**Kick-off: hand-thrown spinning mini drone**

Our customer imports toys and supplies the big retail chains, which review their range every year. Lines with many returns are dropped. It wants a palm-sized flying spinner: a caged toy drone that a child of eight or over pinches between finger and thumb, flicks into a spin, throws and catches. It has no remote control. Plan for 300,000 a year.

What it must do:

- Fit the retail tray: 95 mm across and 48 mm high at most.
- Weigh no more than 23 g.
- Hover for 5 minutes on a charge, from a 3.7 V rechargeable supply, drawing no more than 4 W.
- Recharge within 40 minutes from the micro-USB B lead that the customer already packs. The socket's mouth is 6.9 x 1.85 mm.
- Spin freely while pinched with 10 N anywhere on the grip.
- Come back from a tilted throw of about 3 m, indoors.
- End a runaway climb before 6 m.
- Draw rings of light as it spins.
- Survive a fall of 1.5 m onto a hard floor, whichever way it lands.
- Keep a child's fingers off the blades. A catching finger presses on the outside with about 5 N.
- Stop driving by itself when something jams the blades or the toy is caught.

It will be sold under EN 71-1 and EN 62115. Use is indoors, at room temperature, by children who will not maintain it.

The maker moulds small plastic goods and assembles them with electronics. Two limits are firm. Its mould tools open straight, with no side slides. Final assembly is by robot, with no soldering on the line.

Please come back with a layout, the drive worked out in numbers, and a plain verdict on each point above.

---

**What the flight asks for**

1. **Loads.** I aim for 20 g, so a hover needs 0.020 x 9.81 = 0.20 N. A fall of 1.5 m brings 0.29 J. A 10 N pinch at the edge of a finger grip, 14 mm off centre, puts 140 N mm on whatever joins the two grips.

2. **One propeller, and its reaction spins the body.** Two contra-rotating propellers would cancel the torque, and the body would not spin. With one propeller, the reaction turns the cage the other way. Eight pitched vanes in the cage's dome turn that spin into some lift. The spin also holds the attitude, so a tilted throw can return without steering.

**Holding something that spins**

3. **A spindle right through.** The grips could stand on two short stubs in the cage, but then every pinch would press on the turning faces. At 10 N, friction of 0.15 and a radius of 1.3 mm, that drags with 2 mN m, more than the drive gives in a hover. So one spindle, 1.49 mm thick and 40.5 mm long, joins both finger caps and carries the pinch alone. At 140 N mm it sees 140 / 0.325 mm³ = 430 MPa, so it is hardened 420 stainless steel.

4. **Bearings that only guide.** A 3 x 6 x 2 ball bearing sits at the top and a flanged 1.5 x 4 x 2 at the bottom, 20.5 mm apart. The cage floats 0.5 mm between the caps. Lift goes from a greased ring on the gear to the lower bearing's flange, and so into the hub floor without passing the balls. Held upright, the cage (about 17 g) rests on the gear's greased end: 0.17 N x 0.15 x 1.3 mm = 0.03 mN m of drag.

**Drive within 4 W**

5. **Propeller, 66 mm.** Ideal hover power for 0.2 N over that disc is about 1.0 W. I estimate 1.2 mN m at 12,600 rpm against the cage, which is 1.6 W at the shaft. A 50 mm propeller needs 1.3 W before any blade drag, which leaves too little.

6. **Motor beside the axis, geared 3 to 1.** The motor is a 7 x 16 mm coreless type, taken as 0.55 mN m per ampere and 0.8 ohm.
   - Direct drive needs 1.2 / 0.55 = 2.2 A. Winding heat is then 3.9 W, and with the 1.6 W at the shaft it draws 5.5 W. That breaks the 4 W limit and empties a 0.37 Wh cell in 4 minutes. The motor would also stand where the spindle must pass.
   - Geared, 1 A gives 0.55 x 3 = 1.65 mN m before losses, against the 1.2 needed.
   - At full throttle I expect 14,000 rpm, so thrust is (14 / 12.6)² = 1.23 times the hover's.
   - Module 0.4 with 9 and 27 teeth sets the motor 7.2 mm off the axis.

7. **Cell opposite the motor.** The moments nearly cancel: 2.85 g x 7.2 mm = 20.5 g mm against 2.8 g x 6.25 mm = 17.5 g mm. The pouch stands on edge against a wall that takes the spin's load, with 0.6 mm left for swelling. An ordinary 1C cell charges in over an hour, so this 100 mAh cell is a 3C grade. At 0.27 A it takes 22 minutes plus the taper.

8. **All electrics turn with the cage.** No lead crosses a joint, so there is no slip ring. The control board lies across the top of the hub, with socket and switch under it. A narrow board under one vane carries three lamps, one for each ring. Current is limited to 2.4 A, and 0.2 s at that limit counts as a jam. A gyroscope senses the catch, and a barometer ends a climb of more than 5 m. The switch opens a second transistor in the motor's circuit.

**Landings and fingers**

9. **Flat landings bypass the balls.** Upright, the load runs from lower cap to gear to flange to hub floor. Upside down, the upper cap's ribs close the 0.5 mm float and meet the cover's boss. The 0.7 mm roof gives another 0.5 mm, then the cap's skirt lands on the cover's flat edge. The upper bearing slides in a seat open at both ends and stops 0.3 mm above the board.

10. **Guards.** The lower half has two rings on eight spokes. They clear the blades by about 2 mm in flight and 1.6 mm at the other end of the float. More rings would keep out more fingers, but also add mass and block more air, so each half spreads the few it has. Set closer to the hub, they would leave 9.4 mm at the rim, and a small finger could pass. Spread out, the two lower rings leave 7.6 mm at most and the three upper ones 7.0 mm, while the finger probe for children over three is 8.6 mm thick. The outermost upper ring runs between the two outer lamps and shades neither. The probe has to confirm it, and the hover's power must be measured with the guard on.

**Shapes that open straight**

11. **Cage in two PP halves.** PP bends rather than cracks.
    - The eight rim slots are notches in the upper half, closed by the lower half.
    - The lower rim steps inward, so steel from above and below meets in each catch hole.
    - Notches for socket and switch are open at the top, and tongues on the hub cover close them.
    - Four catches and four screws take turns at the vane tips.

**Making, at 300,000 a year**

- Upper cage, lower cage, hub cover, propeller: injection moulded PP.
- Upper cap: 30% glass-filled PP, moulded round the spindle's grooves; stiff, to help keep a pinched edge off the cover.
- Lower cap: moulded acetal, springy, pressed on the spindle.
- Gear in moulded nylon, pinion in moulded acetal: an unlike pair that runs well.
- Spindle: sheared from wire, pointed, grooves rolled, hardened, centreless ground.
- Control board and light strip: FR4, placed and reflowed.
- Cell insulator (fish paper) and cell pad (foam): die cut, self-adhesive.
- Bought: motor, cell, two bearings, socket, switch, three keyed plugs with headers, six 1.2 x 6 screws.

**Assembly**

1. Stake the light strip under its vane, and pass its plug into the hub.
2. Press the pinion on the motor, and the motor into its ribbed socket.
3. Fit cell, insulator and pad.
4. Lay in the board, push in the three plugs, and screw on the cover.
5. Press the upper bearing on the upper cap, and pass the spindle down through the hub.
6. Turn over, and press in the lower bearing.
7. Slide on the greased gear with its propeller.
8. Press on the lower cap until the spindle bottoms, which sets the float.
9. Snap on the lower cage, turn the toy upright and drive four screws from above.

Service: the upper cap traps the hub cover, so reaching the cell means pulling off the pressed lower cap. I treat the toy as sealed.

**Check against the brief**

| Target | Verdict |
|---|---|
| 95 x 48 mm | Met: 85.8 mm over the rim's screw ribs, 43 mm high |
| 23 g | Met: 20 g |
| 3.7 V, 4 W | To be tested, as the margin is thin: in a hover, an estimated 1 A for the motor and 0.035 A for lamps and controller, at 3.7 V, make 3.8 W; full throttle, at 1.23 times the torque, draws about 4.7 W. The customer has yet to say whether the limit covers that too; if so, the throttle must be capped |
| 5 minutes | To be tested: just under 6 minutes to empty, 5.1 with a reserve |
| Charge in 40 minutes | To be tested: 22 minutes plus taper |
| Micro-USB B | To be tested with the customer's lead: the mouth is the standard size, but lies 0.8 mm inside the hub's wall |
| 10 N pinch | Missed at the upper cap's edge once the cage lifts: the gap to the cover halves to 0.5 mm, and about 8 N should close it. To be tested when held upright, where that should take about 16 N. The thicker spindle that the rim landing needs, below, must also be stiff enough to keep the lifted gap open at 10 N |
| Return from 3 m | To be tested |
| Climb under 6 m | To be tested: set at 5 m |
| Rings of light | To be tested, seen from above: each of the three rings has a single lamp, so it closes to the eye only if the cage spins fast enough. That speed has to be worked out; a slow cage would need more lamps to a ring |
| Fall of 1.5 m, flat or on the cage's edge | To be tested, with an eye on the board's capacitors |
| Fall of 1.5 m, on a cap's rim | Missed: see below |
| Fingers off the blades | To be tested with the finger probe, which is 8.6 mm thick against openings of 7.6 mm at most, and with a 5 N press on the guard |
| Stop on jam or catch | To be tested |
| EN 71-1, EN 62115 | To be tested; the finger openings are the risk |
| No slides, no soldering on the line | Met |
| Assembly by robot | To be tested: the soft leads must be threaded and plugged in |

The rim landing is the spindle's weak spot. At 1,300 MPa it yields at about 420 N mm, or 29 N on the lower cap's rim. Stopping 0.29 J at 29 N takes 10 mm, far more than the cap's thin ribs can give. A thicker spindle needs a larger lower bearing and gear bore; the thin one saves mass, but some will bend. The spindle must be thicker and the lower cap softer, until together they stop this fall without a bend. Their sizes have to be worked out, and the mass that they add must be saved elsewhere: at 20.9 g the hover would take 1.045 + 0.035 = 1.08 A, which is the full 4 W and cuts the 5.1 minutes to 4.9.

The model that follows doesn't have the thicker spindle and the softer lower cap yet. They hold up the release, because a dragging grip or a bent spindle would bring toys back to the shops. So does the guard, until it has passed the finger probe and the 5 N press.

design.py (build123d, millimetres) builds the pieces and their assembly, and ends with product, the parts list, where each made piece names the folder of its shop programs. Its other words: bodies: what moves as one, the first standing still; joins: how the copies of a body hold; joints: a tree, each at 0 in the pose drawn; couples: gears, screws, belts and cables; cables: drawn only; order: each copy with the way it comes from, and how far; show: about six seconds of the product at work; set: formed after fitting; yearly: how many are made in a year; spec: the ratings, loads, sizes and flows of such a product; drives: what moves each axis; balances: it walks, flies, swims or balances; tolerances: datums, sizes and fits that matter, by piece. Part 1 of 2:

FILE: design.py
"""Flying finger spinner: a spinning cage with lifting vanes round one geared propeller."""

import functools
import math

from build123d import *


# Heights (_H) are measured from the seam between the two cage halves.
SEAM = 15  # above the floor
DRAFT = math.tan(math.radians(1.2))  # deep walls
SHUT_OFF = math.tan(math.radians(4))  # where steel shuts on steel
UP, DOWN = (Align.CENTER, Align.CENTER, Align.MIN), (Align.CENTER, Align.CENTER, Align.MAX)

# Rim
RIM_R = 42.5
RIM_WALL = 0.9
BAND_R = 41.1  # the narrower band above and below the shoulders
RIM_TOP_H, SHOULDER_H, SLOT_H = 6.3, 3.8, 2
STEP_H, RIM_BOTTOM_H, RIM_BOTTOM_R = -2.3, -5.3, 40.3
LOWER_RIM_R = 42.3
SLOT_ANGLE = 28
VANES = 8
PITCH_ANGLE = 360 / VANES
CATCH_ANGLE = -112.5  # catches and screws take turns, one at the tip of each vane
SCREW_ANGLE = CATCH_ANGLE + PITCH_ANGLE
CATCH_W, CATCH_R, BARB, CATCH_H, CATCH_END_H = 4.4, 41.2, 0.7, -1.4, -3
CATCH_HOLE_W, CATCH_HOLE_H, CATCH_PLAY = 5, -3.5, 0.15
RIM_SCREW_R, RIM_SCREW_H = 40.5, 2.6
RIM_RIB_R, RIM_RIB_D = 41.7, 2.2  # a round rib runs down the rim from each screw

# Screws, thread-forming, 1.2 x 6
SCREW_D, SCREW_L, SCREW_HEAD_D, SCREW_HEAD_T = 1.2, 6, 2.3, 1
SCREW_PILOT, SCREW_CLEAR, SCREW_SINK, BOSS_D = 0.95, 1.5, 2.6, 2.8
SCREW_TIP_ROOM = 0.5

# Upper dome
DOME = [(14, 14.4), (28, 11.9), (40.2, RIM_TOP_H)]  # three points of its arc
UPPER_RINGS = [21.7, 29.6, 35.1]  # spread to keep fingers out; they pass beside the lamps
RING_W, RING_T = 0.9, 1.1
VANE_T, VANE_CAMBER, VANE_LOW_H = 0.75, 0.3, 4.4
VANE_ROWS = [  # along the vane; leading edge, across; low side, across and high
    (13.6, 0.6, -5.6, 5.4), (19, 0.6, -6.4, 5.2), (24.5, 0.6, -6.9, 5.2),
    (30, 0.9, -6.7, 5.2), (35.5, 2, -5.6, 5.1), (40.5, 3.8, -3.9, 5)]
VANE_ROOT_W, VANE_ROOT_END = 3, 19.6
VANE_TRAILING_EDGE = [(VANE_ROOT_END, -6.2), (30, -6.3), (41, -3.3)]
GUSSET, GUSSET_CORNER = [(12.4, 17.3, 1), (21.8, 15.6, 0.75)], 1.6  # height, reach, thickness

# Lower dome
LOWER_DOME = [(19.2, -11.3), (28.5, -9.7), (RIM_BOTTOM_R - 0.4, RIM_BOTTOM_H + 0.1)]
LOWER_RINGS = [(22.7, 1.5, 2.2), (31.5, 1.1, 2)]  # even openings from the lower cap to the rim
SPOKE_W, SPOKE_DEPTHS = 1.3, (2.1, 2.6, 1.6)  # from the inner ring to the rim

# Hub
HUB_R, HUB_BORE_R, HUB_BOTTOM_R = 14.3, 13.3, 13.95
HUB_TOP_H, HUB_WAIST_H, HUB_BOTTOM_H, FLOOR_H = 22.6, 13.8, 2, 2.8
BORE_DRAFT = math.tan(math.radians(0.6))
SOCKET_ANGLE, SWITCH_ANGLE, KEY_ANGLE, STRIP_ANGLE = -90, 45, -135, SCREW_ANGLE
NOTCHES = [(SOCKET_ANGLE, 8.4, 16.7), (SWITCH_ANGLE, 4.6, 18.2), (KEY_ANGLE, 2.4, 21.3)]  # angle, width, sill
WIRE_WINDOW_ANGLE, WIRE_WINDOW_W, WIRE_WINDOW_H = -92, 4.2, 11  # under the socket; the light strip's plug passes it

# The inside is laid out in the drive's own frame, with the motor on +x and the cell on -x.
DRIVE_ANGLE = STRIP_ANGLE + 180
DRIVE = Rot(0, 0, DRIVE_ANGLE)
COVER_SCREW_R, COVER_SCREW_ANGLE = 10.8, 80  # two, opposite each other
BOSS_CORE_D, BOSS_CORE_H = 1.3, 11
BOARD_RIBS, BOARD_RIB_R = [28, -28, 208], 11.9
CELL_RIBS, CELL_RIB_R = [170, 190], 10.6
CELL_WALL_L, CELL_WALL_H, RIB_T = 7.4, 11, 0.85  # the spin lays the pouch flat against this wall
CELL_SWELL, CURB_Y, CURB_L = 0.6, 5, 4  # two curbs keep the pouch off the spindle and leave it room to swell
BEAM_X, BEAM_H = 2.1, 8.5  # a beam across the floor takes a landing
VENT_R, VENT_W, VENT_ANGLE, VENT_ARC = 10.2, 2, 50, 22  # an arc slot in the floor on each side of the pinion

# Spindle and bearings. The two bearings guide the cage, which floats along the spindle between the caps.
SPINDLE_D, SPINDLE_CHAMFER, SPINDLE_PRESS = 1.49, 0.2, 0.06  # hardened and ground
GROOVES, GROOVE_D, GROOVE_W, GROOVE_PITCH, GROOVE_START = 2, 1.3, 0.6, 1.1, 0.6  # rolled into each end, where they key the cap
UPPER_BORE, UPPER_BEARING_D, BEARING_T = 3, 6, 2  # ball bearing 673ZZ, 3 x 6 x 2
LOWER_BORE, LOWER_BEARING_D, FLANGE_D, FLANGE_T = 1.5, 4, 5, 0.6  # flanged ball bearing F681XZZ, 1.5 x 4 x 2
RING_WALL, BALL_D = 0.35, 0.7
LOWER_BEARING_H, UPPER_BEARING_H = HUB_BOTTOM_H - FLANGE_T, 21.9
LOWER_SEAT_D, LOWER_BOSS_R, LOWER_BOSS_H = LOWER_BEARING_D - 0.04, 2.7, 3.6  # a press fit
UPPER_SEAT_D, UPPER_BOSS_R, UPPER_BOSS_H = UPPER_BEARING_D + 0.03, 4, (22.4, 24)  # a sliding fit, open at both ends
SEAT_LEAD_IN = 0.3
# A landing passes by the balls and by the board's middle. Upright, the flange bears on the gear, and the gear on the lower cap.
# Upside down, the upper cap's ribs meet the cover's boss, and the roof gives until the cap's skirt lands on the cover's edge.
END_FLOAT = 0.5

# Gears, 3 to 1
MODULE, PINION_TEETH, GEAR_TEETH, SHIFT, BACKLASH = 0.4, 9, 27, 0.3, 0.08
CENTRES = MODULE * (PINION_TEETH + GEAR_TEETH) / 2
PINION_D, PINION_L, PINION_PRESS = 4.6, 3.4, 0.05
GEAR_D, GEAR_FACE, GEAR_WEB, GEAR_RIM_R = 11.3, 2, 0.9, 3.8
GEAR_BORE, GEAR_HUB_D, GEAR_HUB_L, GEAR_L = 1.6, 4.6, 3.3, 8.6  # greased in its bore and on its lower end
THRUST_RING_BORE, THRUST_RING_T = 3.4, 0.2  # greased; it carries the propeller's lift to the lower bearing's flange
SLEEVE_D, SLEEVE_FLAT, SLEEVE_PRESS = 3.7, 1.55, 0.1
GEAR_H = LOWER_BEARING_H - THRUST_RING_T

# Propeller, clockwise from above
BLADES, PROP_HUB_D, PROP_HUB_L, PROP_GROOVE = 3, 9, 4.7, (2.7, 3.7, 3.5)
BLADE_T, BLADE_EDGE, BLADE_CAMBER = 0.8, 0.5, 0.05
BLADE_ROWS = [  # radius; leading and trailing edge, across; drop between them
    (3.8, -2.2, 2.2, 2.9), (8, -3, 3.1, 3.5), (14, -3.9, 3.8, 3.7), (20, -4.3, 4, 3.2),
    (26, -3.9, 3.9, 2.4), (30, -3.2, 3.6, 1.8), (33.2, -2.4, 3.2, 1.3)]
PROP_D, BLADE_CORNER = 66, 1.8
BLADE_RISE = 0.6  # from root to tip: it clears the lower spokes at either end of the float
PROP_H = GEAR_H - GEAR_HUB_L

# Coreless motor, 7 x 16
MOTOR_D, MOTOR_L, MOTOR_SHAFT, MOTOR_SHAFT_OUT, MOTOR_NOSE = 7, 16, 1, 5, 2.5
MOTOR_H, MOTOR_PRESS, MOTOR_SOCKET_L, MOTOR_SOCKET_R, PINION_HOLE = 3.8, 0.1, 9, 4.65, 5.2
MOTOR_RIBS, MOTOR_RIB_ANGLE = 6, 30  # crush ribs without draft in the socket
MOTOR_CAP, MOTOR_LEADS = 0.4, [(-1.6, -1.4), (-0.2, -1.4)]  # the rear cap lies inside the can's rim
MOTOR_STOP_Y, MOTOR_STOP_T, MOTOR_STOP_GAP = 1.2, 1, 0.9  # two ribs of the cover keep the gears in mesh, and clear a motor 16.7 long

# Cell, on edge, with its pad and insulator
CELL_T, CELL_W, CELL_L, CELL_CORNER = 7, 13, 18, 1.2  # the bare pouch, 701318
CELL_TAPE, CELL_TAPE_T = 2, 4.5  # the protection board stands so far beyond it
CELL_X, CELL_Y = -6.25, -0.1
INSULATOR_SIZE = (CELL_T - 0.4, CELL_L - 0.6, 0.25)  # fish paper between the pouch and the socket
PAD_SIZE, PAD_AT = (5, 5, 4.8), (-5.7, -6.6)  # the board squeezes it by a fifth
PATCH_CORNER = 1

# Control board, with socket and switch on its underside
BOARD_R, BOARD_T, BOARD_H = 13.15, 0.8, 19.8
BOARD_NOTCH_W, BOARD_NOTCH_X, BOARD_SLOT_W = 8, 2.8, 4
CHARGE_LAMP = (-7.7, 4.7)
SOCKET_W, SOCKET_T, SOCKET_L, SOCKET_R = 7.5, 2.45, 5, 13.4  # micro-USB B receptacle, mouth 6.9 x 1.85
SOCKET_FLARE, SOCKET_FLARE_L, SOCKET_OVERHANG = 0.25, 0.6, 0.65  # its flared mouth hangs over a flat of the board
SWITCH_W, SWITCH_L, SWITCH_T, SWITCH_R = 6.7, 2.6, 1.4, 11.6
LEVER_W, LEVER_L, LEVER_T, SWITCH_TRAVEL = 1.3, 3, 0.8, 1.5
SWITCH_PEGS = [(SWITCH_R - 1.27, side * 1.5) for side in (1, -1)]
SWITCH_PEG_HOLE = 0.9

# Keyed headers on top of the board, Pico-EZmate 78171. Each plug goes in from above, and its leads leave along +x.
PIN_PITCH, HEADER_BACK, HEADER_FRONT, HEADER_T, HEADER_WALL, HEADER_FLOOR = 1.2, -2, 2.5, 1.55, 0.45, 0.25
PLUG_BACK, PLUG_KEY, PLUG_PRESS, LEAD_D, LEAD_BEND = -1.1, 0.8, 0.05, 0.7, 2.15
HEADER_R, LEAD_NOTCH_R = 7.2, 10.5  # the cell's and the lights' leads come up through notches in the board's edge
CELL_LEAD_ANGLE, LIGHT_LEAD_ANGLE = 112, 192
CELL_HEADER = Rot(0, 0, CELL_LEAD_ANGLE) * Pos(HEADER_R, 0)
LIGHT_HEADER = Rot(0, 0, LIGHT_LEAD_ANGLE) * Pos(HEADER_R, 0)
MOTOR_HEADER = Pos(5.6, 6.9) * Rot(0, 0, -90)

# Light strip, in a flat bed under the vane next to the socket
STRIP_AT, STRIP_FALL, STRIP_LEAN = (31, -1.7, 7.95), 19, 30  # its top face at the peg, and how that slopes along and across the vane
STRIP_FACE = Pos(*STRIP_AT) * Rot(0, STRIP_FALL, 0) * Rot(STRIP_LEAN, 0, 0)
STRIP_FROM, STRIP_TO, STRIP_W, STRIP_T, STRIP_PLAY = -5, 7.2, 3.6, 0.6, 0.15
STRIP_LAMPS, LAMP_T, LAMP_WINDOW = [-3.6, 2.3, 6.2], 0.8, 2.6  # each lamp stands in a window, level with the vane's top
STRIP_PADS = [(-3.5, -0.7), (-3.5, 0.7)]  # plus and minus, underneath
PEG_HOLE, PEG_D, PEG_HEAD_D, PEG_HEAD_T = 1.5, 0.8, 2, 0.35  # heat-staked
PEG_PROUD = PEG_HEAD_T * (PEG_HEAD_D / PEG_D) ** 2

# Hub cover
COVER_R, COVER_T, COVER_TOP_H, LAMP_HOLE = 13.2, 0.7, 23.3, 1.4
COVER_SKIRT, COVER_CHAMFER = 1.2, 0.4  # the edge is flat where the upper cap's skirt lands
COVER_H = BOARD_H + BOARD_T
COVER_SCREW_H = COVER_TOP_H - SCREW_HEAD_T - 0.1

# Finger caps. The upper one is moulded onto the spindle, and the lower one, the bumper, is pressed on.
UPPER_CAP_D, UPPER_CAP_T, UPPER_CAP_H, CAP_DISH = 25.5, 3.7, 28, 0.5
CAP_WALL, CAP_BOSS_D, CAP_PIP, CAP_FLOOR = 1.1, 4.6, 1, 1
UPPER_CAP_SLOTS, UPPER_CAP_SPOKE, UPPER_CAP_ANGLE = [(5, 6.3), (7.4, 8.7), (9.9, 11.4)], 2, 65
UPPER_CAP_RIB_T = 1.2
STUB_RIBS, STUB_PRESS = 4, 0.08  # crush ribs along the spindle grip the upper bearing's inner ring
LOWER_CAP_D, LOWER_CAP_T, LOWER_CAP_SPOKES, LOWER_CAP_SPOKE, CAP_DIMPLE = 29, 4.5, 8, 1.2, 2
LOWER_CAP_RIB_T, LOWER_CAP_RIB_H = 0.9, (3, 1.8)
LOWER_CAP_WINDOWS = [(5.4, 8.4), (9.6, 13.1)]
LOWER_CAP_BOSS = SEAM + GEAR_H - GEAR_L
SPINDLE_L = SEAM + UPPER_CAP_H - CAP_DISH - 2 * CAP_FLOOR
GROOVE_STARTS = [GROOVE_START + k * GROOVE_PITCH for k in range(GROOVES)]
GROOVE_STARTS += [SPINDLE_L - start - GROOVE_W for start in GROOVE_STARTS]


def polar(radius, angle):
    return radius * math.cos(math.radians(angle)), radius * math.sin(math.radians(angle))


@functools.cache
def arc_through(points):
    arc = Edge.make_three_point_arc(*points)
    return arc.arc_center, arc.radius


def on_arc(points, r):
    """Height of a dome at the radius r."""
    centre, radius = arc_through(tuple(points))
    return centre.Y + math.copysign(math.sqrt(radius**2 - (r - centre.X) ** 2), points[1][1] - centre.Y)


def turned(profile):
    """A solid of revolution from (radius, height) corners; a third number rounds that corner."""
    with BuildPart() as solid:
        with BuildSketch(Plane.XZ) as section:
            Polygon(*[corner[:2] for corner in profile], align=None)
            for r, h, size in (corner for corner in profile if len(corner) == 3):
                fillet(section.vertices().sort_by_distance((r, h))[0], size)
        revolve(axis=Axis.Z)
    return solid.part


def tapered(rows):
    """A drafted block through level rectangles (height, x from, x to, width)."""
    with BuildPart() as solid:
        with BuildSketch(Plane.XZ):
            Polygon(*[(end, h) for h, _, end, _ in rows], *[(start, h) for h, start, _, _ in rows[::-1]], align=None)
        extrude(amount=RIM_R, both=True)
        with BuildSketch(Plane.YZ):
            Polygon(*[(width / 2, h) for h, _, _, width in rows], *[(-width / 2, h) for h, _, _, width in rows[::-1]], align=None)
        extrude(amount=2 * RIM_R, both=True, mode=Mode.INTERSECT)
    return solid.part


def screw_pilot(grip):
    """The cored hole for a screw that enters so far."""
    deep = grip + SCREW_TIP_ROOM
    return turned([(0, 0), (SCREW_PILOT / 2, 0), (SCREW_PILOT / 2 - 0.06, -deep), (0, -deep)])


def hub_rib(reach, top):
    grow = (top - FLOOR_H) * DRAFT / 2
    return tapered([(FLOOR_H - 0.2, reach - grow, HUB_BORE_R + 0.2, RIB_T + 2 * grow), (top, reach, HUB_BORE_R + 0.2, RIB_T)])


def vane_section(row, room):
    """One section of a vane, or of the room above its middle surface."""
    x, lead, low, low_h = row
    high = on_arc(DOME, math.hypot(x, lead)) - 0.1
    slope = (high - low_h) / (lead - low)
    depth = VANE_T * math.hypot(1, slope)
    top = [(lead + 0.7 * room, high + 0.7 * room * slope), ((lead + low) / 2, (high + low_h) / 2 + VANE_CAMBER), (low - 0.8, low_h - 0.8 * slope)]
    with BuildSketch(Plane.YZ.offset(x)) as section:
        with BuildLine():
            if room:
                middle = [(y, h - 0.3 * depth) for y, h in top]
                ThreePointArc(*middle)
                Polyline(middle[0], (middle[0][0], HUB_WAIST_H + 4), (middle[2][0], HUB_WAIST_H + 4), middle[2])
            else:
                under = [(y, h - depth) for y, h in top]
                ThreePointArc(*top)
                Line(top[2], under[2])
                ThreePointArc(*under[::-1])
                Line(under[0], top[0])
        make_face()
    return section.sketch


@functools.cache
def vane_outline():
    """The trailing edge with its narrow root, leaning out of the mould."""
    centre, radius = arc_through(tuple(VANE_TRAILING_EDGE))
    lean = (HUB_TOP_H - VANE_LOW_H) * SHUT_OFF
    with BuildPart() as outline:
        with Locations((centre.X, centre.Y, VANE_LOW_H)):
            Cone(radius, radius + lean, HUB_TOP_H - VANE_LOW_H, align=UP)
        add(tapered([(VANE_LOW_H, VANE_ROOT_END, BAND_R, 20), (HUB_TOP_H, VANE_ROOT_END - lean, BAND_R, 20)]), mode=Mode.INTERSECT)
        add(tapered([(VANE_LOW_H, 12, VANE_ROOT_END + 1, 2 * VANE_ROOT_W), (HUB_TOP_H, 12, VANE_ROOT_END + 1, 2 * (VANE_ROOT_W + lean))]))
    return outline.part


@functools.cache
def vane_room():
    """The air above a vane."""
    with BuildPart() as room:
        loft([vane_section(row, True) for row in VANE_ROWS])
    return room.part


def ring_profile(radius, bottom=None):
    """A guard ring on the upper dome; with a bottom, the wall under it that its gussets are cut from."""
    corners = []
    for side in (-1, 1):
        top = on_arc(DOME, radius + side * RING_W / 2)
        heights = (top - 0.5, bottom) if bottom else (top, top - RING_T)
        pair = [(radius + side * (RING_W / 2 + (top - h) * DRAFT), h) for h in heights]
        corners += ([(*pair[0], 0.25), pair[1]] if not bottom else pair)[::side]
    return corners


@functools.cache
def vane():
    """One lifting vane along +x, with a gusset under each ring and one on the hub."""
    with BuildPart() as webs:
        add(turned([(HUB_BORE_R + 0.4, HUB_WAIST_H - 0.3), (HUB_R + 0.25, HUB_WAIST_H - 0.3), (HUB_R + 0.55, FLOOR_H), (HUB_BORE_R + 0.4, FLOOR_H)]))
        add([turned(ring_profile(radius, FLOOR_H)) for radius in UPPER_RINGS])
        add(vane_room(), mode=Mode.INTERSECT)
    (foot, foot_r, _), (top, top_r, _) = GUSSET
    with BuildPart() as gusset:
        add(turned([(HUB_BORE_R + 0.5, foot), (foot_r, foot), (top_r, top, GUSSET_CORNER), (HUB_BORE_R + 0.5, top)]))
        add(tapered([(h, HUB_BORE_R, foot_r + 1, thick) for h, _, thick in GUSSET]), mode=Mode.INTERSECT)
    with BuildPart() as blade:
        loft([vane_section(row, False) for row in VANE_ROWS])
        add(webs.part)
        add(vane_outline(), mode=Mode.INTERSECT)
        add(gusset.part)
    return blade.part


def catch_recess():
    """Open to the top, so that the barb needs no slide."""
    rise = SHOULDER_H + 0.5 - CATCH_H
    return tapered([(CATCH_H, CATCH_R + 0.05, RIM_R + 1, CATCH_W + 0.2), (CATCH_H + rise, CATCH_R - 0.02, RIM_R + 1.4, CATCH_W + 0.2 + 2 * rise * SHUT_OFF)])


def catch():
    with BuildPart() as hook:
        with BuildSketch(Plane.XZ):
            inner = CATCH_R - RIM_WALL
            Polygon((inner, SHOULDER_H - 0.2), (inner + 0.08, CATCH_END_H), (CATCH_R - 0.1, CATCH_END_H), (CATCH_R + BARB, CATCH_H - 0.3),
                    (CATCH_R + BARB, CATCH_H), (CATCH_R + 0.2, CATCH_H), (CATCH_R + 0.2, SHOULDER_H - 0.2), align=None)
        extrude(amount=CATCH_W, both=True)
        add(tapered([(CATCH_END_H - 1, 38, 44, CATCH_W - 0.1), (SHOULDER_H, 38, 44, CATCH_W + 0.1)]), mode=Mode.INTERSECT)
    return hook.part


def screw_notch():
    """Room for a rim screw's head, open to the outside."""
    with BuildPart() as notch:
        with BuildSketch(Plane.XY.offset(RIM_SCREW_H)):
            SlotCenterPoint((RIM_SCREW_R + 1.5, 0), (RIM_SCREW_R, 0), SCREW_SINK)
        extrude(amount=RIM_TOP_H - RIM_SCREW_H + 1, taper=-3)
    return notch.part


def rim_rib(top, bottom):
    """Under a rim screw; it narrows downward."""
    with BuildPart() as rib:
        with Locations((RIM_RIB_R, 0, bottom)):
            Cone(RIM_RIB_D / 2 + bottom * 2 * DRAFT, RIM_RIB_D / 2 + top * 2 * DRAFT, top - bottom, align=UP)
    return rib.part


def wire_window():
    """The light strip's leads enter the hub here."""
    rise, inner = WIRE_WINDOW_H - HUB_BOTTOM_H + 1, HUB_BORE_R - 0.5
    block = tapered([(HUB_BOTTOM_H - 1, inner - rise * SHUT_OFF, HUB_R + 0.3, WIRE_WINDOW_W + 2 * rise * SHUT_OFF),
                     (WIRE_WINDOW_H, inner, HUB_R + 0.3, WIRE_WINDOW_W)])
    return Rot(0, 0, WIRE_WINDOW_ANGLE) * block


def strip_prism(grow, low, high):
    """The light strip's outline, grown all round, drawn along the mould's pull between two levels that count from its top face."""
    rise = 1 / Plane(STRIP_FACE).z_dir.Z
    with BuildPart() as prism:
        with BuildSketch(Pos(0, 0, low * rise) * STRIP_FACE):
            with Locations(((STRIP_FROM + STRIP_TO) / 2, 0)):
                RectangleRounded(STRIP_TO - STRIP_FROM + 2 * grow, STRIP_W + 2 * grow, 0.6 + grow)
        extrude(amount=(high - low) * rise, dir=(0, 0, 1))
    return prism.part


def strip_pocket():
    """Open downward, and wide enough for the strip's leaning edge to pass."""
    lean = Plane(STRIP_FACE).z_dir
    slide = Pos(-lean * STRIP_T / 2 + Vector(0, 0, STRIP_T / 2 / lean.Z))
    return slide * strip_prism(STRIP_PLAY + STRIP_T / 2 * math.tan(math.acos(lean.Z)), -3 * STRIP_T, 0)


def strip_bed(staked):
    """The strip's tray in the vane, and its peg."""
    lean = Plane(STRIP_FACE).z_dir
    peg, under = STRIP_FACE * Pos(0, 0, -STRIP_T / 2), STRIP_T / lean.Z
    x, y, h = peg.position
    with BuildPart() as stake:
        with Locations((x, y, h + under)):
            Cylinder(PEG_D / 2, 1.5 * under + (PEG_HEAD_T if staked else PEG_PROUD), align=DOWN)
        if staked:
            with BuildSketch(Pos(0, 0, -under / 2) * peg):
                Circle(PEG_HEAD_D / 2)
            extrude(amount=-PEG_HEAD_T)
    return strip_prism(STRIP_PLAY + RIM_WALL, -STRIP_T, VANE_T), stake.part


def lamp_windows():
    with BuildPart() as windows:
        with Locations([(STRIP_FACE * Pos(x, 0, LAMP_T / 4)).position for x in STRIP_LAMPS]):
            Cylinder(LAMP_WINDOW / 2, 5)
    return windows.part


def boss_cores():
    """The cover's two bosses are hollow from below."""
    grow = (BOSS_CORE_H - HUB_BOTTOM_H + 1) * DRAFT
    pin = turned([(0, HUB_BOTTOM_H - 1), (BOSS_CORE_D / 2 + grow, HUB_BOTTOM_H - 1), (BOSS_CORE_D / 2, BOSS_CORE_H), (0, BOSS_CORE_H)])
    return [DRIVE * Pos(*polar(COVER_SCREW_R, COVER_SCREW_ANGLE + turn)) * pin for turn in (0, 180)]


def rim_slot():
    with BuildPart() as slot:
        half = RIM_R * math.sin(math.radians(SLOT_ANGLE / 2))
        add(tapered([(-0.5, 38, 44, 2 * half + 0.2), (SLOT_H, 38, 44, 2 * half)]))
    return slot.part


def make_upper_cage(staked=True):
    ledge = SHOULDER_H - RIM_WALL
    bore_at_floor, seat_r = HUB_BORE_R - (HUB_TOP_H - FLOOR_H) * BORE_DRAFT, LOWER_SEAT_D / 2
    with BuildPart() as rim:
        add(turned([(BAND_R - RIM_WALL + 0.04, ledge), (BAND_R - RIM_WALL - 0.02, RIM_TOP_H + 0.1, 0.2), (BAND_R - 0.04, RIM_TOP_H + 0.1, 0.4),
                    (BAND_R, SHOULDER_H), (RIM_R, SHOULDER_H, 0.3),
                    (RIM_R - 0.15, 0), (RIM_R - RIM_WALL - 0.05, 0), (RIM_R - RIM_WALL - 0.1, ledge)]))
        with PolarLocations(0, VANES):
            add(rim_slot(), mode=Mode.SUBTRACT)
        with PolarLocations(0, VANES // 2, CATCH_ANGLE):
            add(catch())
    with BuildPart() as screw_boss:
        with Locations((RIM_SCREW_R, 0, RIM_SCREW_H - 0.8)):
            Cone(SCREW_SINK / 2 + 0.85, SCREW_SINK / 2 + 0.95, RIM_TOP_H - RIM_SCREW_H + 0.75, align=UP)
        Cylinder(BAND_R - 0.3, 2 * RIM_TOP_H + 1, mode=Mode.INTERSECT)
        with Locations((RIM_SCREW_R, 0, 0)):
            Cone(BOSS_D / 2 + 0.05, BOSS_D / 2 + 0.1, RIM_SCREW_H + 0.1, align=UP)
        add(rim_rib(RIM_SCREW_H, 0))
    with BuildPart() as inside:
        with Locations((CENTRES, 0, FLOOR_H - 0.2)):
            Cone(MOTOR_SOCKET_R + 0.15, MOTOR_SOCKET_R - 0.08, MOTOR_H + MOTOR_SOCKET_L - FLOOR_H + 0.2, align=UP)
        curb, wall, span = CELL_X + CELL_T / 2 + CELL_SWELL, CELL_X - CELL_T / 2 - 0.05, 2 * HUB_BORE_R
        add(tapered([(FLOOR_H - 0.2, BEAM_X, BEAM_X + RIB_T + 0.14, span), (BEAM_H, BEAM_X + 0.07, BEAM_X + RIB_T + 0.07, span)]))
        with Locations((0, CURB_Y), (0, -CURB_Y)):
            add(tapered([(FLOOR_H - 0.2, curb, curb + RIB_T + 0.14, CURB_L + 0.14), (BEAM_H, curb + 0.07, curb + RIB_T + 0.07, CURB_L)]))
        add(tapered([(FLOOR_H - 0.2, wall - RIB_T - 0.2, wall, CELL_WALL_L + 0.2), (CELL_WALL_H, wall - RIB_T - 0.1, wall - 0.1, CELL_WALL_L)]))
        add(hub_rib(CENTRES + MOTOR_SOCKET_R - 0.4, BEAM_H))
        with Locations([Rot(0, 0, angle) for angle in BOARD_RIBS]):
            add(hub_rib(BOARD_RIB_R, BOARD_H))
        with Locations([Rot(0, 0, angle) for angle in CELL_RIBS]):
            add(hub_rib(CELL_RIB_R, CELL_WALL_H))
        with PolarLocations(0, 2, COVER_SCREW_ANGLE):
            add(tapered([(FLOOR_H - 0.2, COVER_SCREW_R + 0.8, HUB_BORE_R + 0.2, 2.1), (BOARD_H, COVER_SCREW_R + 0.8, HUB_BORE_R + 0.2, 1.6)]))
            with Locations((COVER_SCREW_R, 0, FLOOR_H - 0.2)):
                Cone(BOSS_D / 2 + 0.22, BOSS_D / 2 - 0.1, BOARD_H - FLOOR_H + 0.2, align=UP)
    with BuildPart() as hub:
        add(turned([(seat_r, LOWER_BOSS_H), (seat_r, HUB_BOTTOM_H + 0.3), (seat_r + 0.1, HUB_BOTTOM_H), (HUB_BOTTOM_R, HUB_BOTTOM_H, 0.3), (HUB_R, HUB_WAIST_H),
                    (HUB_R - (HUB_TOP_H - HUB_WAIST_H) * DRAFT, HUB_TOP_H), (HUB_BORE_R + 0.15, HUB_TOP_H), (HUB_BORE_R, HUB_TOP_H - 0.25),
                    (bore_at_floor, FLOOR_H, 0.4), (LOWER_BOSS_R + 0.03, FLOOR_H), (LOWER_BOSS_R, LOWER_BOSS_H)]))
        add(DRIVE * inside.part)
        with Locations(DRIVE):
            with Locations((CENTRES, 0, 0)):
                bore, mouth = MOTOR_D / 2 + 0.18, MOTOR_H + MOTOR_SOCKET_L
                add(turned([(0, HUB_BOTTOM_H - 0.1), (PINION_HOLE / 2 - 0.04, HUB_BOTTOM_H - 0.1), (PINION_HOLE / 2, MOTOR_H), (bore, MOTOR_H),
                            (bore + 0.14, mouth + 0.1), (0, mouth + 0.1)]), mode=Mode.SUBTRACT)
                with PolarLocations(0, MOTOR_RIBS, MOTOR_RIB_ANGLE):
                    grip = (MOTOR_D - MOTOR_PRESS) / 2
                    add(tapered([(MOTOR_H - 0.1, grip, grip + 0.6, 0.8), (mouth - 1.8, grip, grip + 0.6, 0.55), (mouth - 0.4, grip + 0.45, grip + 0.6, 0.5)]))
            with Locations((0, 0, BOARD_H)), PolarLocations(COVER_SCREW_R, 2, COVER_SCREW_ANGLE):
                add(screw_pilot(SCREW_L - COVER_SCREW_H + BOARD_H), mode=Mode.SUBTRACT)
        with BuildSketch(DRIVE):
            for side in (1, -1):
                SlotArc(Edge.make_circle(VENT_R, start_angle=side * VENT_ANGLE - VENT_ARC / 2, end_angle=side * VENT_ANGLE + VENT_ARC / 2), VENT_W)
        extrude(amount=FLOOR_H + 0.1, mode=Mode.SUBTRACT)
        add(boss_cores(), mode=Mode.SUBTRACT)
        add(wire_window(), mode=Mode.SUBTRACT)
        for angle, width, sill in NOTCHES:
            add(Rot(0, 0, angle) * tapered([(sill, 12.4, 15, width), (HUB_TOP_H + 1, 12.4, 15, width + 0.04 * (HUB_TOP_H + 1 - sill))]), mode=Mode.SUBTRACT)
    tray, peg = strip_bed(staked)
    with BuildPart() as cage:
        add([hub.part, rim.part, *[turned(ring_profile(radius)) for radius in UPPER_RINGS]])
        with PolarLocations(0, VANES, CATCH_ANGLE):
            add(vane())
        with PolarLocations(0, VANES // 2, CATCH_ANGLE):
            add(catch_recess(), mode=Mode.SUBTRACT)
        with PolarLocations(0, VANES // 2, SCREW_ANGLE):
            add(screw_boss.part)
            add(screw_notch(), mode=Mode.SUBTRACT)
            with Locations((RIM_SCREW_R, 0, 0)):
                Cone(SCREW_CLEAR / 2 + RIM_SCREW_H * DRAFT, SCREW_CLEAR / 2, RIM_SCREW_H, align=UP, mode=Mode.SUBTRACT)
        with Locations(Rot(0, 0, STRIP_ANGLE)):
            add(tray)
            add([strip_pocket(), lamp_windows()], mode=Mode.SUBTRACT)
            add(peg)
    return cage.part


def catch_hole():
    """The barb snaps in under the lower rim's band."""
    return tapered([(CATCH_HOLE_H, 38.5, RIM_R + 1, CATCH_HOLE_W), (CATCH_H + CATCH_PLAY, 38.5, RIM_R + 1, CATCH_HOLE_W)])


def make_lower_cage():
    def under(r):
        return on_arc(LOWER_DOME, r)

    with BuildPart() as spoke:
        with BuildSketch(Plane.XZ):
            with BuildLine():
                bottom = [(r, under(r) + 0.05) for r in (LOWER_RINGS[0][0], 30, RIM_BOTTOM_R - 0.35)]
                top = [(r, h + depth) for (r, h), depth in zip(bottom, SPOKE_DEPTHS)]
                ThreePointArc(*bottom)
                Line(bottom[2], top[2])
                ThreePointArc(*top)
                Line(top[0], bottom[0])
            make_face()
        extrude(amount=SPOKE_W / 2, both=True)
    with BuildPart() as cage:
        add(turned([(LOWER_RIM_R - RIM_WALL + 0.25, 0), (LOWER_RIM_R, 0), (LOWER_RIM_R - 0.15, STEP_H, 0.4), (BAND_R, STEP_H),
                    (RIM_BOTTOM_R + 0.15, RIM_BOTTOM_H, 0.5), (RIM_BOTTOM_R - 0.8, RIM_BOTTOM_H),
                    (BAND_R - 0.65, STEP_H + 0.8), (LOWER_RIM_R - RIM_WALL - 0.03, STEP_H + 0.8), (LOWER_RIM_R - RIM_WALL, -0.35)]))
        for radius, width, depth in LOWER_RINGS:
            a, b = radius - width / 2, radius + width / 2
            add(turned([(a, under(a), 0.25), (b, under(b), 0.25), (b, under(b) + depth), (a, under(a) + depth)]))
        with PolarLocations(0, VANES // 2, CATCH_ANGLE):
            add(catch_hole(), mode=Mode.SUBTRACT)
        with PolarLocations(0, VANES, CATCH_ANGLE):
            add(spoke.part)
        with PolarLocations(RIM_SCREW_R, VANES // 2, SCREW_ANGLE):
            add(turned([(0, 0), (BOSS_D / 2, 0), (BOSS_D / 2 - 0.08, RIM_BOTTOM_H + 0.05, 0.8), (0, RIM_BOTTOM_H + 0.05)]))
        with PolarLocations(0, VANES // 2, SCREW_ANGLE):
            add(rim_rib(0, STEP_H + 0.05))
        with PolarLocations(RIM_SCREW_R, VANES // 2, SCREW_ANGLE):
            add(screw_pilot(SCREW_L - RIM_SCREW_H), mode=Mode.SUBTRACT)
    return cage.part


def make_hub_cover():
    """Stands on the board's top face."""
    top, foot, mouth = (h - COVER_H for h in (COVER_TOP_H, *UPPER_BOSS_H))
    seat_r, roof, inner = UPPER_SEAT_D / 2, top - COVER_T, COVER_R - COVER_SKIRT
    with BuildPart() as tongues:
        for angle, width, sill in NOTCHES:
            bottom = max(sill + 0.2 - COVER_H, 0)
            add(Rot(0, 0, angle) * tapered([(bottom, 12.4, 15, width - 0.2), (HUB_TOP_H - COVER_H + 0.05, 12.4, 15, width - 0.1)]))
        with Locations(Rot(0, 0, SOCKET_ANGLE)):
            start, width = SOCKET_R - SOCKET_OVERHANG + 0.2, NOTCHES[0][1] - 0.2
            add(tapered([(SOCKET_FLARE + 0.15 - BOARD_T, start, 15, width), (0, start, 15, width)]))
        Cylinder(HUB_R - 0.1, 2 * top, mode=Mode.INTERSECT)
        with Locations((0, 0, 0.2)):
            Cylinder(COVER_R - 0.4, top, align=UP, mode=Mode.SUBTRACT)
    with BuildPart() as cover:
        add(turned([(seat_r, mouth - SEAT_LEAD_IN), (seat_r + SEAT_LEAD_IN, mouth), (UPPER_BOSS_R, mouth), (UPPER_BOSS_R + 0.1, top),
                    (COVER_R - COVER_CHAMFER, top), (COVER_R, top - COVER_CHAMFER), (COVER_R - 0.02, 0.3), (COVER_R - 0.15, 0), (inner, 0), (inner - 0.03, roof),
                    (UPPER_BOSS_R + 0.1, roof), (UPPER_BOSS_R - 0.1, foot), (seat_r, foot)]))
        add(tongues.part)
        with Locations(DRIVE):
            with Locations([(0, side * MOTOR_STOP_Y) for side in (1, -1)]):
                tip, start = MOTOR_H + MOTOR_L + MOTOR_STOP_GAP - COVER_H, CENTRES + MOTOR_D / 2 - 1.1
                add(tapered([(tip, start, COVER_R - 0.8, MOTOR_STOP_T), (roof + 0.1, start - 0.05, COVER_R - 0.75, MOTOR_STOP_T + 0.08)]))
            with PolarLocations(COVER_SCREW_R, 2, COVER_SCREW_ANGLE):
                add(turned([(0, 0), (BOSS_D / 2 + 0.1, 0), (BOSS_D / 2 + 0.25, 0.6), (SCREW_SINK / 2 + 0.9, 1.3),
                            (SCREW_SINK / 2 + 0.9, roof + 0.1), (0, roof + 0.1)]))
                with Locations((0, 0, top)):
                    CounterBoreHole(SCREW_CLEAR / 2, SCREW_SINK / 2, COVER_TOP_H - COVER_SCREW_H, top)
            with Locations((*CHARGE_LAMP, top)):
                Hole(LAMP_HOLE / 2, COVER_T + 0.05)
    return cover.part


def cap_windows(rings, spokes, spoke_w, corner):
    """Arc-shaped openings between the rings and spokes of a cap."""
    with BuildSketch() as windows:
        for inner, outer in sorted(rings, reverse=True):
            Circle(outer)
            Circle(inner, mode=Mode.SUBTRACT)
        with PolarLocations(0, spokes // 2, angular_range=180):
            Rectangle(LOWER_CAP_D, spoke_w, mode=Mode.SUBTRACT)
        fillet(windows.vertices(), corner)
    return windows.sketch


def make_upper_cap():
    """The dished grip face looks up; its rim is at z = 0."""
    r, boss, plate = UPPER_CAP_D / 2, CAP_BOSS_D / 2, -CAP_DISH - CAP_WALL
    end = UPPER_BEARING_H - UPPER_CAP_H
    shoulder, land = end + BEARING_T, UPPER_BORE / 2 + RING_WALL - 0.05
    ribs = UPPER_BOSS_H[1] + END_FLOAT - UPPER_CAP_H
    with BuildPart() as cap:
        add(turned([(0, -CAP_DISH), (4.2, -CAP_DISH), (9.3, 0), (r - 0.05, 0, 0.5), (r, -UPPER_CAP_T), (r - 0.5, -UPPER_CAP_T), (r - CAP_WALL, 0.4 - UPPER_CAP_T),
                    (r - CAP_WALL - 0.05, -CAP_WALL), (9.3, -CAP_WALL), (4.2, plate), (boss + 0.05, plate, 0.4), (boss, ribs),
                    (land, shoulder), (0, shoulder)]))
        with BuildPart() as rib:
            with BuildSketch(Plane.XZ):
                Polygon((1, -0.8), (r - 0.6, -0.8), (r - 0.6, ribs + 0.6), (UPPER_BOSS_R + 4, ribs), (1, ribs), align=None)
            extrude(amount=UPPER_CAP_RIB_T / 2, both=True)
            add([Rot(0, 0, turn) * rib.part for turn in (90, 180, 270)])
        with BuildPart() as stub:
            with BuildSketch(Plane.XY.offset(end)), PolarLocations(UPPER_BORE / 2, STUB_RIBS):
                Polygon((-1.2, -0.55), (-0.3, -0.5), (0.1, -0.1), (0.1, 0.1), (-0.3, 0.5), (-1.2, 0.55), align=None)
            extrude(amount=BEARING_T)
            grip = (UPPER_BORE + STUB_PRESS) / 2
            add(turned([(0, shoulder), (grip, shoulder), (grip, end + 0.5), (grip - 0.2, end), (0, end)]), mode=Mode.INTERSECT)
        extrude(cap_windows(UPPER_CAP_SLOTS, 4, UPPER_CAP_SPOKE, 0.4), -2, mode=Mode.SUBTRACT)
        add(spindle_in_cap(), mode=Mode.SUBTRACT)
        Cylinder(CAP_PIP / 2, CAP_DISH + CAP_FLOOR + 0.1, align=DOWN, mode=Mode.SUBTRACT)
    return cap.part


def make_lower_cap():
    """The spoked grip face lies on z = 0. The spindle's chamfer bottoms on a cone, which sets the end float."""
    r, boss, hole = LOWER_CAP_D / 2, CAP_BOSS_D / 2, (SPINDLE_D - SPINDLE_PRESS) / 2
    cone = CAP_FLOOR - SPINDLE_D / 2 + SPINDLE_CHAMFER
    with BuildPart() as rib:
        with BuildSketch(Plane.XZ):
            Polygon((boss - 0.3, 0.5), (r - 0.6, 0.5), (r - 0.6, LOWER_CAP_RIB_H[1]), (boss - 0.3, LOWER_CAP_RIB_H[0]), align=None)
        extrude(amount=LOWER_CAP_RIB_T / 2, both=True)
    with BuildPart() as cap:
        add(turned([(CAP_PIP / 2, 0.3), (CAP_DIMPLE / 2, 0), (r - 0.08, 0, 0.6), (r, LOWER_CAP_T), (r - CAP_WALL + 0.15, LOWER_CAP_T), (r - CAP_WALL + 0.05, CAP_WALL, 0.2),
                    (boss + 0.05, CAP_WALL, 0.4), (boss - 0.1, LOWER_CAP_BOSS), (hole + 0.2, LOWER_CAP_BOSS), (hole, LOWER_CAP_BOSS - 0.35),
                    (hole, cone + hole), (CAP_PIP / 2, cone + CAP_PIP / 2)]))
        with PolarLocations(0, LOWER_CAP_SPOKES):
            add(rib.part)
        extrude(cap_windows(LOWER_CAP_WINDOWS, LOWER_CAP_SPOKES, LOWER_CAP_SPOKE, 0.5), CAP_WALL, mode=Mode.SUBTRACT)
    return cap.part


def make_spindle():
    with BuildPart() as spindle:
        Cylinder(SPINDLE_D / 2, SPINDLE_L, align=UP)
        chamfer(spindle.edges().filter_by(GeomType.CIRCLE), SPINDLE_CHAMFER)
        with BuildSketch(Plane.XZ), Locations([(GROOVE_D / 2, start) for start in GROOVE_STARTS]):
            Rectangle(SPINDLE_D, GROOVE_W, align=Align.MIN)
        revolve(axis=Axis.Z, mode=Mode.SUBTRACT)
    return spindle.part


def spindle_in_cap():
    """The spindle as it stands in the upper cap's mould."""
    return Pos(0, 0, -CAP_DISH - CAP_FLOOR - SPINDLE_L) * make_spindle()


def teeth(count, shift, tip_d):
    """Involute teeth, 20 degrees; one points along -x."""
    angle = math.radians(20)
    pitch_r = MODULE * count / 2
    base_r, root_r, tip_r = pitch_r * math.cos(angle), pitch_r - MODULE * (1.25 - shift), tip_d / 2
    thick = MODULE * (math.pi / 2 + 2 * shift * math.tan(angle)) - BACKLASH / 2

    def flank(r, side, tooth):
        roll = math.acos(min(base_r / r, 1))
        half = thick / (2 * pitch_r) + math.tan(angle) - angle - math.tan(roll) + roll
        return polar(r, 180 + tooth * 360 / count + side * math.degrees(half))

    with BuildSketch() as wheel:
        with BuildLine():
            for tooth in range(count):
                for side in (-1, 1):
                    Line(flank(root_r, side, tooth), flank(base_r, side, tooth))
                    ThreePointArc(*[flank(r, side, tooth) for r in (base_r, (base_r + tip_r) / 2, tip_r)])
                RadiusArc(flank(tip_r, -1, tooth), flank(tip_r, 1, tooth), -tip_r)
                RadiusArc(flank(root_r, 1, tooth), flank(root_r, -1, tooth + 1), -root_r)
        make_face()
    return wheel.sketch


def sleeve_section(less=0):
    """Round, with one flat that drives the propeller."""
    with BuildSketch() as section:
        Circle((SLEEVE_D - less) / 2)
        with Locations((SLEEVE_FLAT - less / 2 + 1, 0)):
            Rectangle(2, SLEEVE_D, mode=Mode.SUBTRACT)
    return section.sketch


def make_gear():
    """The top of the teeth is at z = 0, with the thrust ring above it and the sleeve below."""
    with BuildPart() as gear:
        extrude(teeth(GEAR_TEETH, -SHIFT, GEAR_D), -GEAR_FACE, dir=(0, 0, 1))
        add(turned([(0, -GEAR_WEB), (GEAR_RIM_R, -GEAR_WEB, 0.3), (GEAR_RIM_R + 0.05, -GEAR_FACE), (0, -GEAR_FACE)]), mode=Mode.SUBTRACT)
        Cone(GEAR_HUB_D / 2 - 0.05, GEAR_HUB_D / 2, GEAR_HUB_L, align=DOWN)
        extrude(sleeve_section(), -GEAR_L)
        Cylinder(FLANGE_D / 2, THRUST_RING_T, align=UP)
        Cylinder(THRUST_RING_BORE / 2, THRUST_RING_T, align=UP, mode=Mode.SUBTRACT)
        chamfer(gear.faces().sort_by(Axis.Z)[0].edges(), 0.2)
        bore = GEAR_BORE / 2
        add(turned([(0, 0), (bore + 0.12, 0), (bore, -0.25), (bore, -GEAR_L), (0, -GEAR_L)]), mode=Mode.SUBTRACT)
    return gear.part


def make_pinion():
    with BuildPart() as pinion:
        extrude(teeth(PINION_TEETH, SHIFT, PINION_D), PINION_L, dir=(0, 0, 1))
        bore = (MOTOR_SHAFT - PINION_PRESS) / 2
        add(turned([(0, 0), (bore, 0), (bore, PINION_L - 0.3), (bore + 0.12, PINION_L), (0, PINION_L)]), mode=Mode.SUBTRACT)
    return pinion.part


def blade_line(row):
    """Leading edge, middle and trailing edge of a blade's camber line."""
    radius, lead, trail, drop = row
    root, tip = BLADE_ROWS[0][0], BLADE_ROWS[-1][0]
    high = -0.15 - BLADE_EDGE / 2 + BLADE_RISE * (radius - root) / (tip - root)
    return [(lead, high), ((lead + trail) / 2, high - drop / 2 + BLADE_CAMBER * (trail - lead)), (trail, high - drop)]


def blade():
    with BuildPart() as solid:
        for row in BLADE_ROWS:
            depth = BLADE_T * math.hypot(1, row[3] / (row[2] - row[1]))
            top, under = ([(y, z + side * t / 2) for (y, z), t in zip(blade_line(row), (BLADE_EDGE, depth, BLADE_EDGE))] for side in (1, -1))
            with BuildSketch(Plane.YZ.offset(row[0])):
                with BuildLine():
                    ThreePointArc(*top)
                    Line(top[2], under[2])
                    ThreePointArc(*under[::-1])
                    Line(under[0], top[0])
                make_face()
        loft()
        with BuildSketch() as plan:
            tip, (near, lead, trail, _) = PROP_D / 2 - 0.1, BLADE_ROWS[-2]
            Polygon((0, -6), (near - 3, -6), (tip, BLADE_ROWS[-1][1] + 0.2), (tip, BLADE_ROWS[-1][2] - 0.2), (near - 3, 6), (0, 6), align=None)
            fillet(plan.vertices().group_by(Axis.X)[-1], BLADE_CORNER)
        extrude(amount=PROP_HUB_L + 1, both=True, mode=Mode.INTERSECT)
    return solid.part


def make_propeller():
    """The top of the hub, which seats on the gear's shoulder, is at z = 0."""
    r, (inner, outer, deep) = PROP_HUB_D / 2, PROP_GROOVE
    with BuildPart() as propeller:
        add(turned([(0, 0), (r - 0.05, 0), (r, -PROP_HUB_L), (outer + 0.03, -PROP_HUB_L), (outer - 0.02, deep - PROP_HUB_L),
                    (inner + 0.02, deep - PROP_HUB_L), (inner - 0.03, -PROP_HUB_L), (0, -PROP_HUB_L)]))
        extrude(sleeve_section(SLEEVE_PRESS), -PROP_HUB_L, mode=Mode.SUBTRACT)
        with PolarLocations(0, BLADES):
            add(blade())
    return propeller.part


def make_control_board():
    with BuildPart() as board:
        with BuildSketch() as outline:
            Circle(BOARD_R)
            with Locations((BOARD_NOTCH_X + BOARD_R / 2, 0)):
                RectangleRounded(BOARD_R, BOARD_NOTCH_W, 1.5, mode=Mode.SUBTRACT)
            SlotCenterPoint((CENTRES / 2, 0), (0, 0), BOARD_SLOT_W, mode=Mode.SUBTRACT)
            with PolarLocations(COVER_SCREW_R, 2, COVER_SCREW_ANGLE):
                Circle(SCREW_CLEAR / 2, mode=Mode.SUBTRACT)
            for angle, ways in ((CELL_LEAD_ANGLE, 3), (LIGHT_LEAD_ANGLE, 2)):
                with PolarLocations(LEAD_NOTCH_R + 2, 1, angle):
                    RectangleRounded(4, ways * PIN_PITCH + 0.4, 1, mode=Mode.SUBTRACT)
            with PolarLocations(SOCKET_R - SOCKET_OVERHANG + 1, 1, SOCKET_ANGLE - DRIVE_ANGLE):
                Rectangle(2, 2 * SOCKET_W, mode=Mode.SUBTRACT)
            with Locations(Rot(0, 0, SWITCH_ANGLE - DRIVE_ANGLE)), Locations(*SWITCH_PEGS):
                Circle(SWITCH_PEG_HOLE / 2, mode=Mode.SUBTRACT)
        extrude(amount=BOARD_T)
    return board.part


def make_light_strip():
    """Its peg's hole is at the origin, and x runs outward."""
    with BuildPart() as strip:
        with BuildSketch():
            with Locations(((STRIP_FROM + STRIP_TO) / 2, 0)):
                RectangleRounded(STRIP_TO - STRIP_FROM, STRIP_W, 0.6)
            Circle(PEG_HOLE / 2, mode=Mode.SUBTRACT)
        extrude(amount=STRIP_T)
    return strip.part


def plug(ways, less=0):
    """The ear on each side keys it in its header, where it holds by friction."""
    width = (ways + 1.5) * PIN_PITCH - 2 * HEADER_WALL - less
    with BuildPart() as housing:
        with BuildSketch(Plane.XY.offset(HEADER_FLOOR)):
            with Locations(((PLUG_BACK + HEADER_FRONT) / 2, 0)):
                Rectangle(HEADER_FRONT - PLUG_BACK, width)
            with Locations((HEADER_FRONT - 1.5 * PLUG_KEY, 0)):
                Rectangle(PLUG_KEY, width + HEADER_WALL)
        extrude(amount=HEADER_T - HEADER_FLOOR)
    return housing.part


def header(ways):
    """Stands on z = 0; its contacts are left out"""
    with BuildPart() as housing:
        with Locations(((HEADER_BACK + HEADER_FRONT) / 2, 0)):
            Box(HEADER_FRONT - HEADER_BACK, (ways + 1.5) * PIN_PITCH, HEADER_T, align=UP)
        add(plug(ways, PLUG_PRESS), mode=Mode.SUBTRACT)
    return housing.part


def make_cell_header():
    return header(3)


def make_cell_plug():
    return plug(3)


def make_load_header():
    return header(2)


def make_load_plug():
    return plug(2)


def patch(length, width, thickness):
    with BuildPart() as sheet:
        with BuildSketch():
            RectangleRounded(length, width, PATCH_CORNER)
        extrude(amount=thickness)
    return sheet.part


def make_cell_pad():
    return patch(*PAD_SIZE)


def make_cell_insulator():
    return patch(*INSULATOR_SIZE)


def make_cell():
    """The pouch, on edge; its taped end lies toward +y."""
    with BuildPart() as cell:
        Box(CELL_T, CELL_L, CELL_W, align=UP)
        fillet(cell.edges().filter_by(Axis.Z), CELL_CORNER)
        fillet(cell.faces().filter_by(Axis.Z).edges(), 0.6)
    return cell.part

def make_cell_tape():
    """The protection board and the thermistor under their yellow tape."""
    with BuildPart() as tape:
        with Locations(((CELL_T - CELL_TAPE_T) / 2 - 0.2, (CELL_L + CELL_TAPE) / 2, 0.6)):
            Box(CELL_TAPE_T, CELL_TAPE, CELL_W - 1.2, align=UP)
        fillet(tape.faces().sort_by(Axis.Y)[-1].edges(), 0.8)
    return tape.part


def make_motor_can():
    """The front face is at z = 0, and the shaft leaves toward +z."""
    with BuildPart() as can:
        Cylinder(MOTOR_D / 2, MOTOR_L, align=DOWN)
        fillet(can.edges().group_by(Axis.Z)[-1], 0.4)
        Cylinder(MOTOR_NOSE / 2, 0.5, align=UP)
        with Locations((0, 0, -MOTOR_L)):
            Cylinder(MOTOR_D / 2 - 0.5, MOTOR_CAP, align=UP, mode=Mode.SUBTRACT)
        with Locations((0, 0, 0.5)):
            Hole(MOTOR_SHAFT / 2 + 0.03, MOTOR_L - 1.5)
    return can.part


def make_motor_shaft():
    with BuildPart() as shaft:
        with Locations((0, 0, MOTOR_SHAFT_OUT)):
            Cylinder(MOTOR_SHAFT / 2, MOTOR_SHAFT_OUT + MOTOR_L - 3, align=DOWN)
        chamfer(shaft.edges().group_by(Axis.Z)[-1], 0.1)
    return shaft.part


def ball_track(bore, diameter, play):
    with BuildPart() as track:
        with Locations((0, 0, BEARING_T / 2)):
            Torus((diameter + bore) / 4, BALL_D / 2 + play)
    return track.part


def outer_ring(bore, diameter, flange=False):
    # One solid with its two shields and its row of balls
    r, land, shield = diameter / 2, diameter / 2 - RING_WALL, bore / 2 + RING_WALL + 0.03
    foot = [(FLANGE_D / 2, 0), (FLANGE_D / 2, FLANGE_T), (r, FLANGE_T)] if flange else [(r, 0, 0.1)]
    with BuildPart() as ring:
        add(turned([(land, 0), *foot, (r, BEARING_T, 0.1), (land, BEARING_T), (land, BEARING_T - 0.15), (shield, BEARING_T - 0.15), (shield, 0.15), (land, 0.15)]))
        add(ball_track(bore, diameter, 0))
    return ring.part


def inner_ring(bore, diameter):
    with BuildPart() as ring:
        Cylinder(bore / 2 + RING_WALL, BEARING_T, align=UP)
        Hole(bore / 2)
        add(ball_track(bore, diameter, 0.02), mode=Mode.SUBTRACT)
    return ring.part


def make_upper_outer_ring():
    return outer_ring(UPPER_BORE, UPPER_BEARING_D)


def make_upper_inner_ring():
    return inner_ring(UPPER_BORE, UPPER_BEARING_D)


def make_lower_outer_ring():
    return outer_ring(LOWER_BORE, LOWER_BEARING_D, flange=True)


def make_lower_inner_ring():
    return inner_ring(LOWER_BORE, LOWER_BEARING_D)


def make_screw():
    r, head = SCREW_D / 2, SCREW_HEAD_D / 2
    with BuildPart() as screw:
        add(turned([(0, -SCREW_L), (0.1, -SCREW_L), (r, 1 - SCREW_L), (r, 0), (head, 0), (head, SCREW_HEAD_T, 0.45), (0, SCREW_HEAD_T)]))
        with Locations((0, 0, SCREW_HEAD_T)), PolarLocations(0, 2, angular_range=180):
            Box(1.3, 0.3, 0.6, align=DOWN, mode=Mode.SUBTRACT)
    return screw.part


def socket_section(less):
    """Micro-USB B, hanging from the board: the narrow side lies against it."""
    half, top, bottom = SOCKET_W / 2 - less, -less, less - SOCKET_T
    with BuildSketch(Plane.YZ) as section:
        bevel = 1.1 - 0.6 * less
        Polygon((half - bevel, top), (bevel - half, top), (-half, top - bevel), (-half, bottom), (half, bottom), (half, top - bevel), align=None)
        fillet(section.vertices(), 0.5 - less)
    return section.sketch


def make_socket_shell():
    """The mouth is at x = 0 and looks along +x."""
    with BuildPart() as shell:
        for less, mode in ((0, Mode.ADD), (0.3, Mode.SUBTRACT)):
            extrude(socket_section(less), SOCKET_L, dir=(-1, 0, 0), mode=mode)
            loft([Pos(-SOCKET_FLARE_L, 0, 0) * socket_section(less), socket_section(less - SOCKET_FLARE)], mode=mode)
    return shell.part


def make_socket_tongue():
    with BuildPart() as tongue:
        extrude(Pos(-SOCKET_L, 0, 0) * socket_section(0.3), 1.4, dir=(1, 0, 0))
        with Locations((-SOCKET_L / 2 - 0.3, 0, -1.55)):
            Box(SOCKET_L - 1, 5, 0.6)
    return tongue.part


def make_switch_body():
    """Hangs from z = 0; its front is at x = 0."""
    with BuildPart() as body:
        with Locations((-SWITCH_L / 2, 0, 0)):
            Box(SWITCH_L, SWITCH_W, SWITCH_T, align=DOWN)
        with Locations((-0.5, 0, -SWITCH_T / 2)):
            Box(1, LEVER_W + SWITCH_TRAVEL, LEVER_T + 0.06, mode=Mode.SUBTRACT)
        with Locations([(x - SWITCH_R, y) for x, y in SWITCH_PEGS]):
            Cylinder(SWITCH_PEG_HOLE / 2 - 0.07, 0.5, align=UP)
    return body.part


def make_switch_lever():
    with BuildPart() as lever:
        with Locations((LEVER_L / 2 - 0.48, 0, -SWITCH_T / 2)):
            Box(LEVER_L + 0.96, LEVER_W, LEVER_T)
        fillet(lever.edges().filter_by(Axis.Z).group_by(Axis.X)[-1], 0.25)
    return lever.part


def at(h, angle=0, x=0, y=0):
    """A place h above the seam, in a frame turned by angle."""
    return Location((0, 0, SEAM + h), (0, 0, angle)) * Pos(x, y)
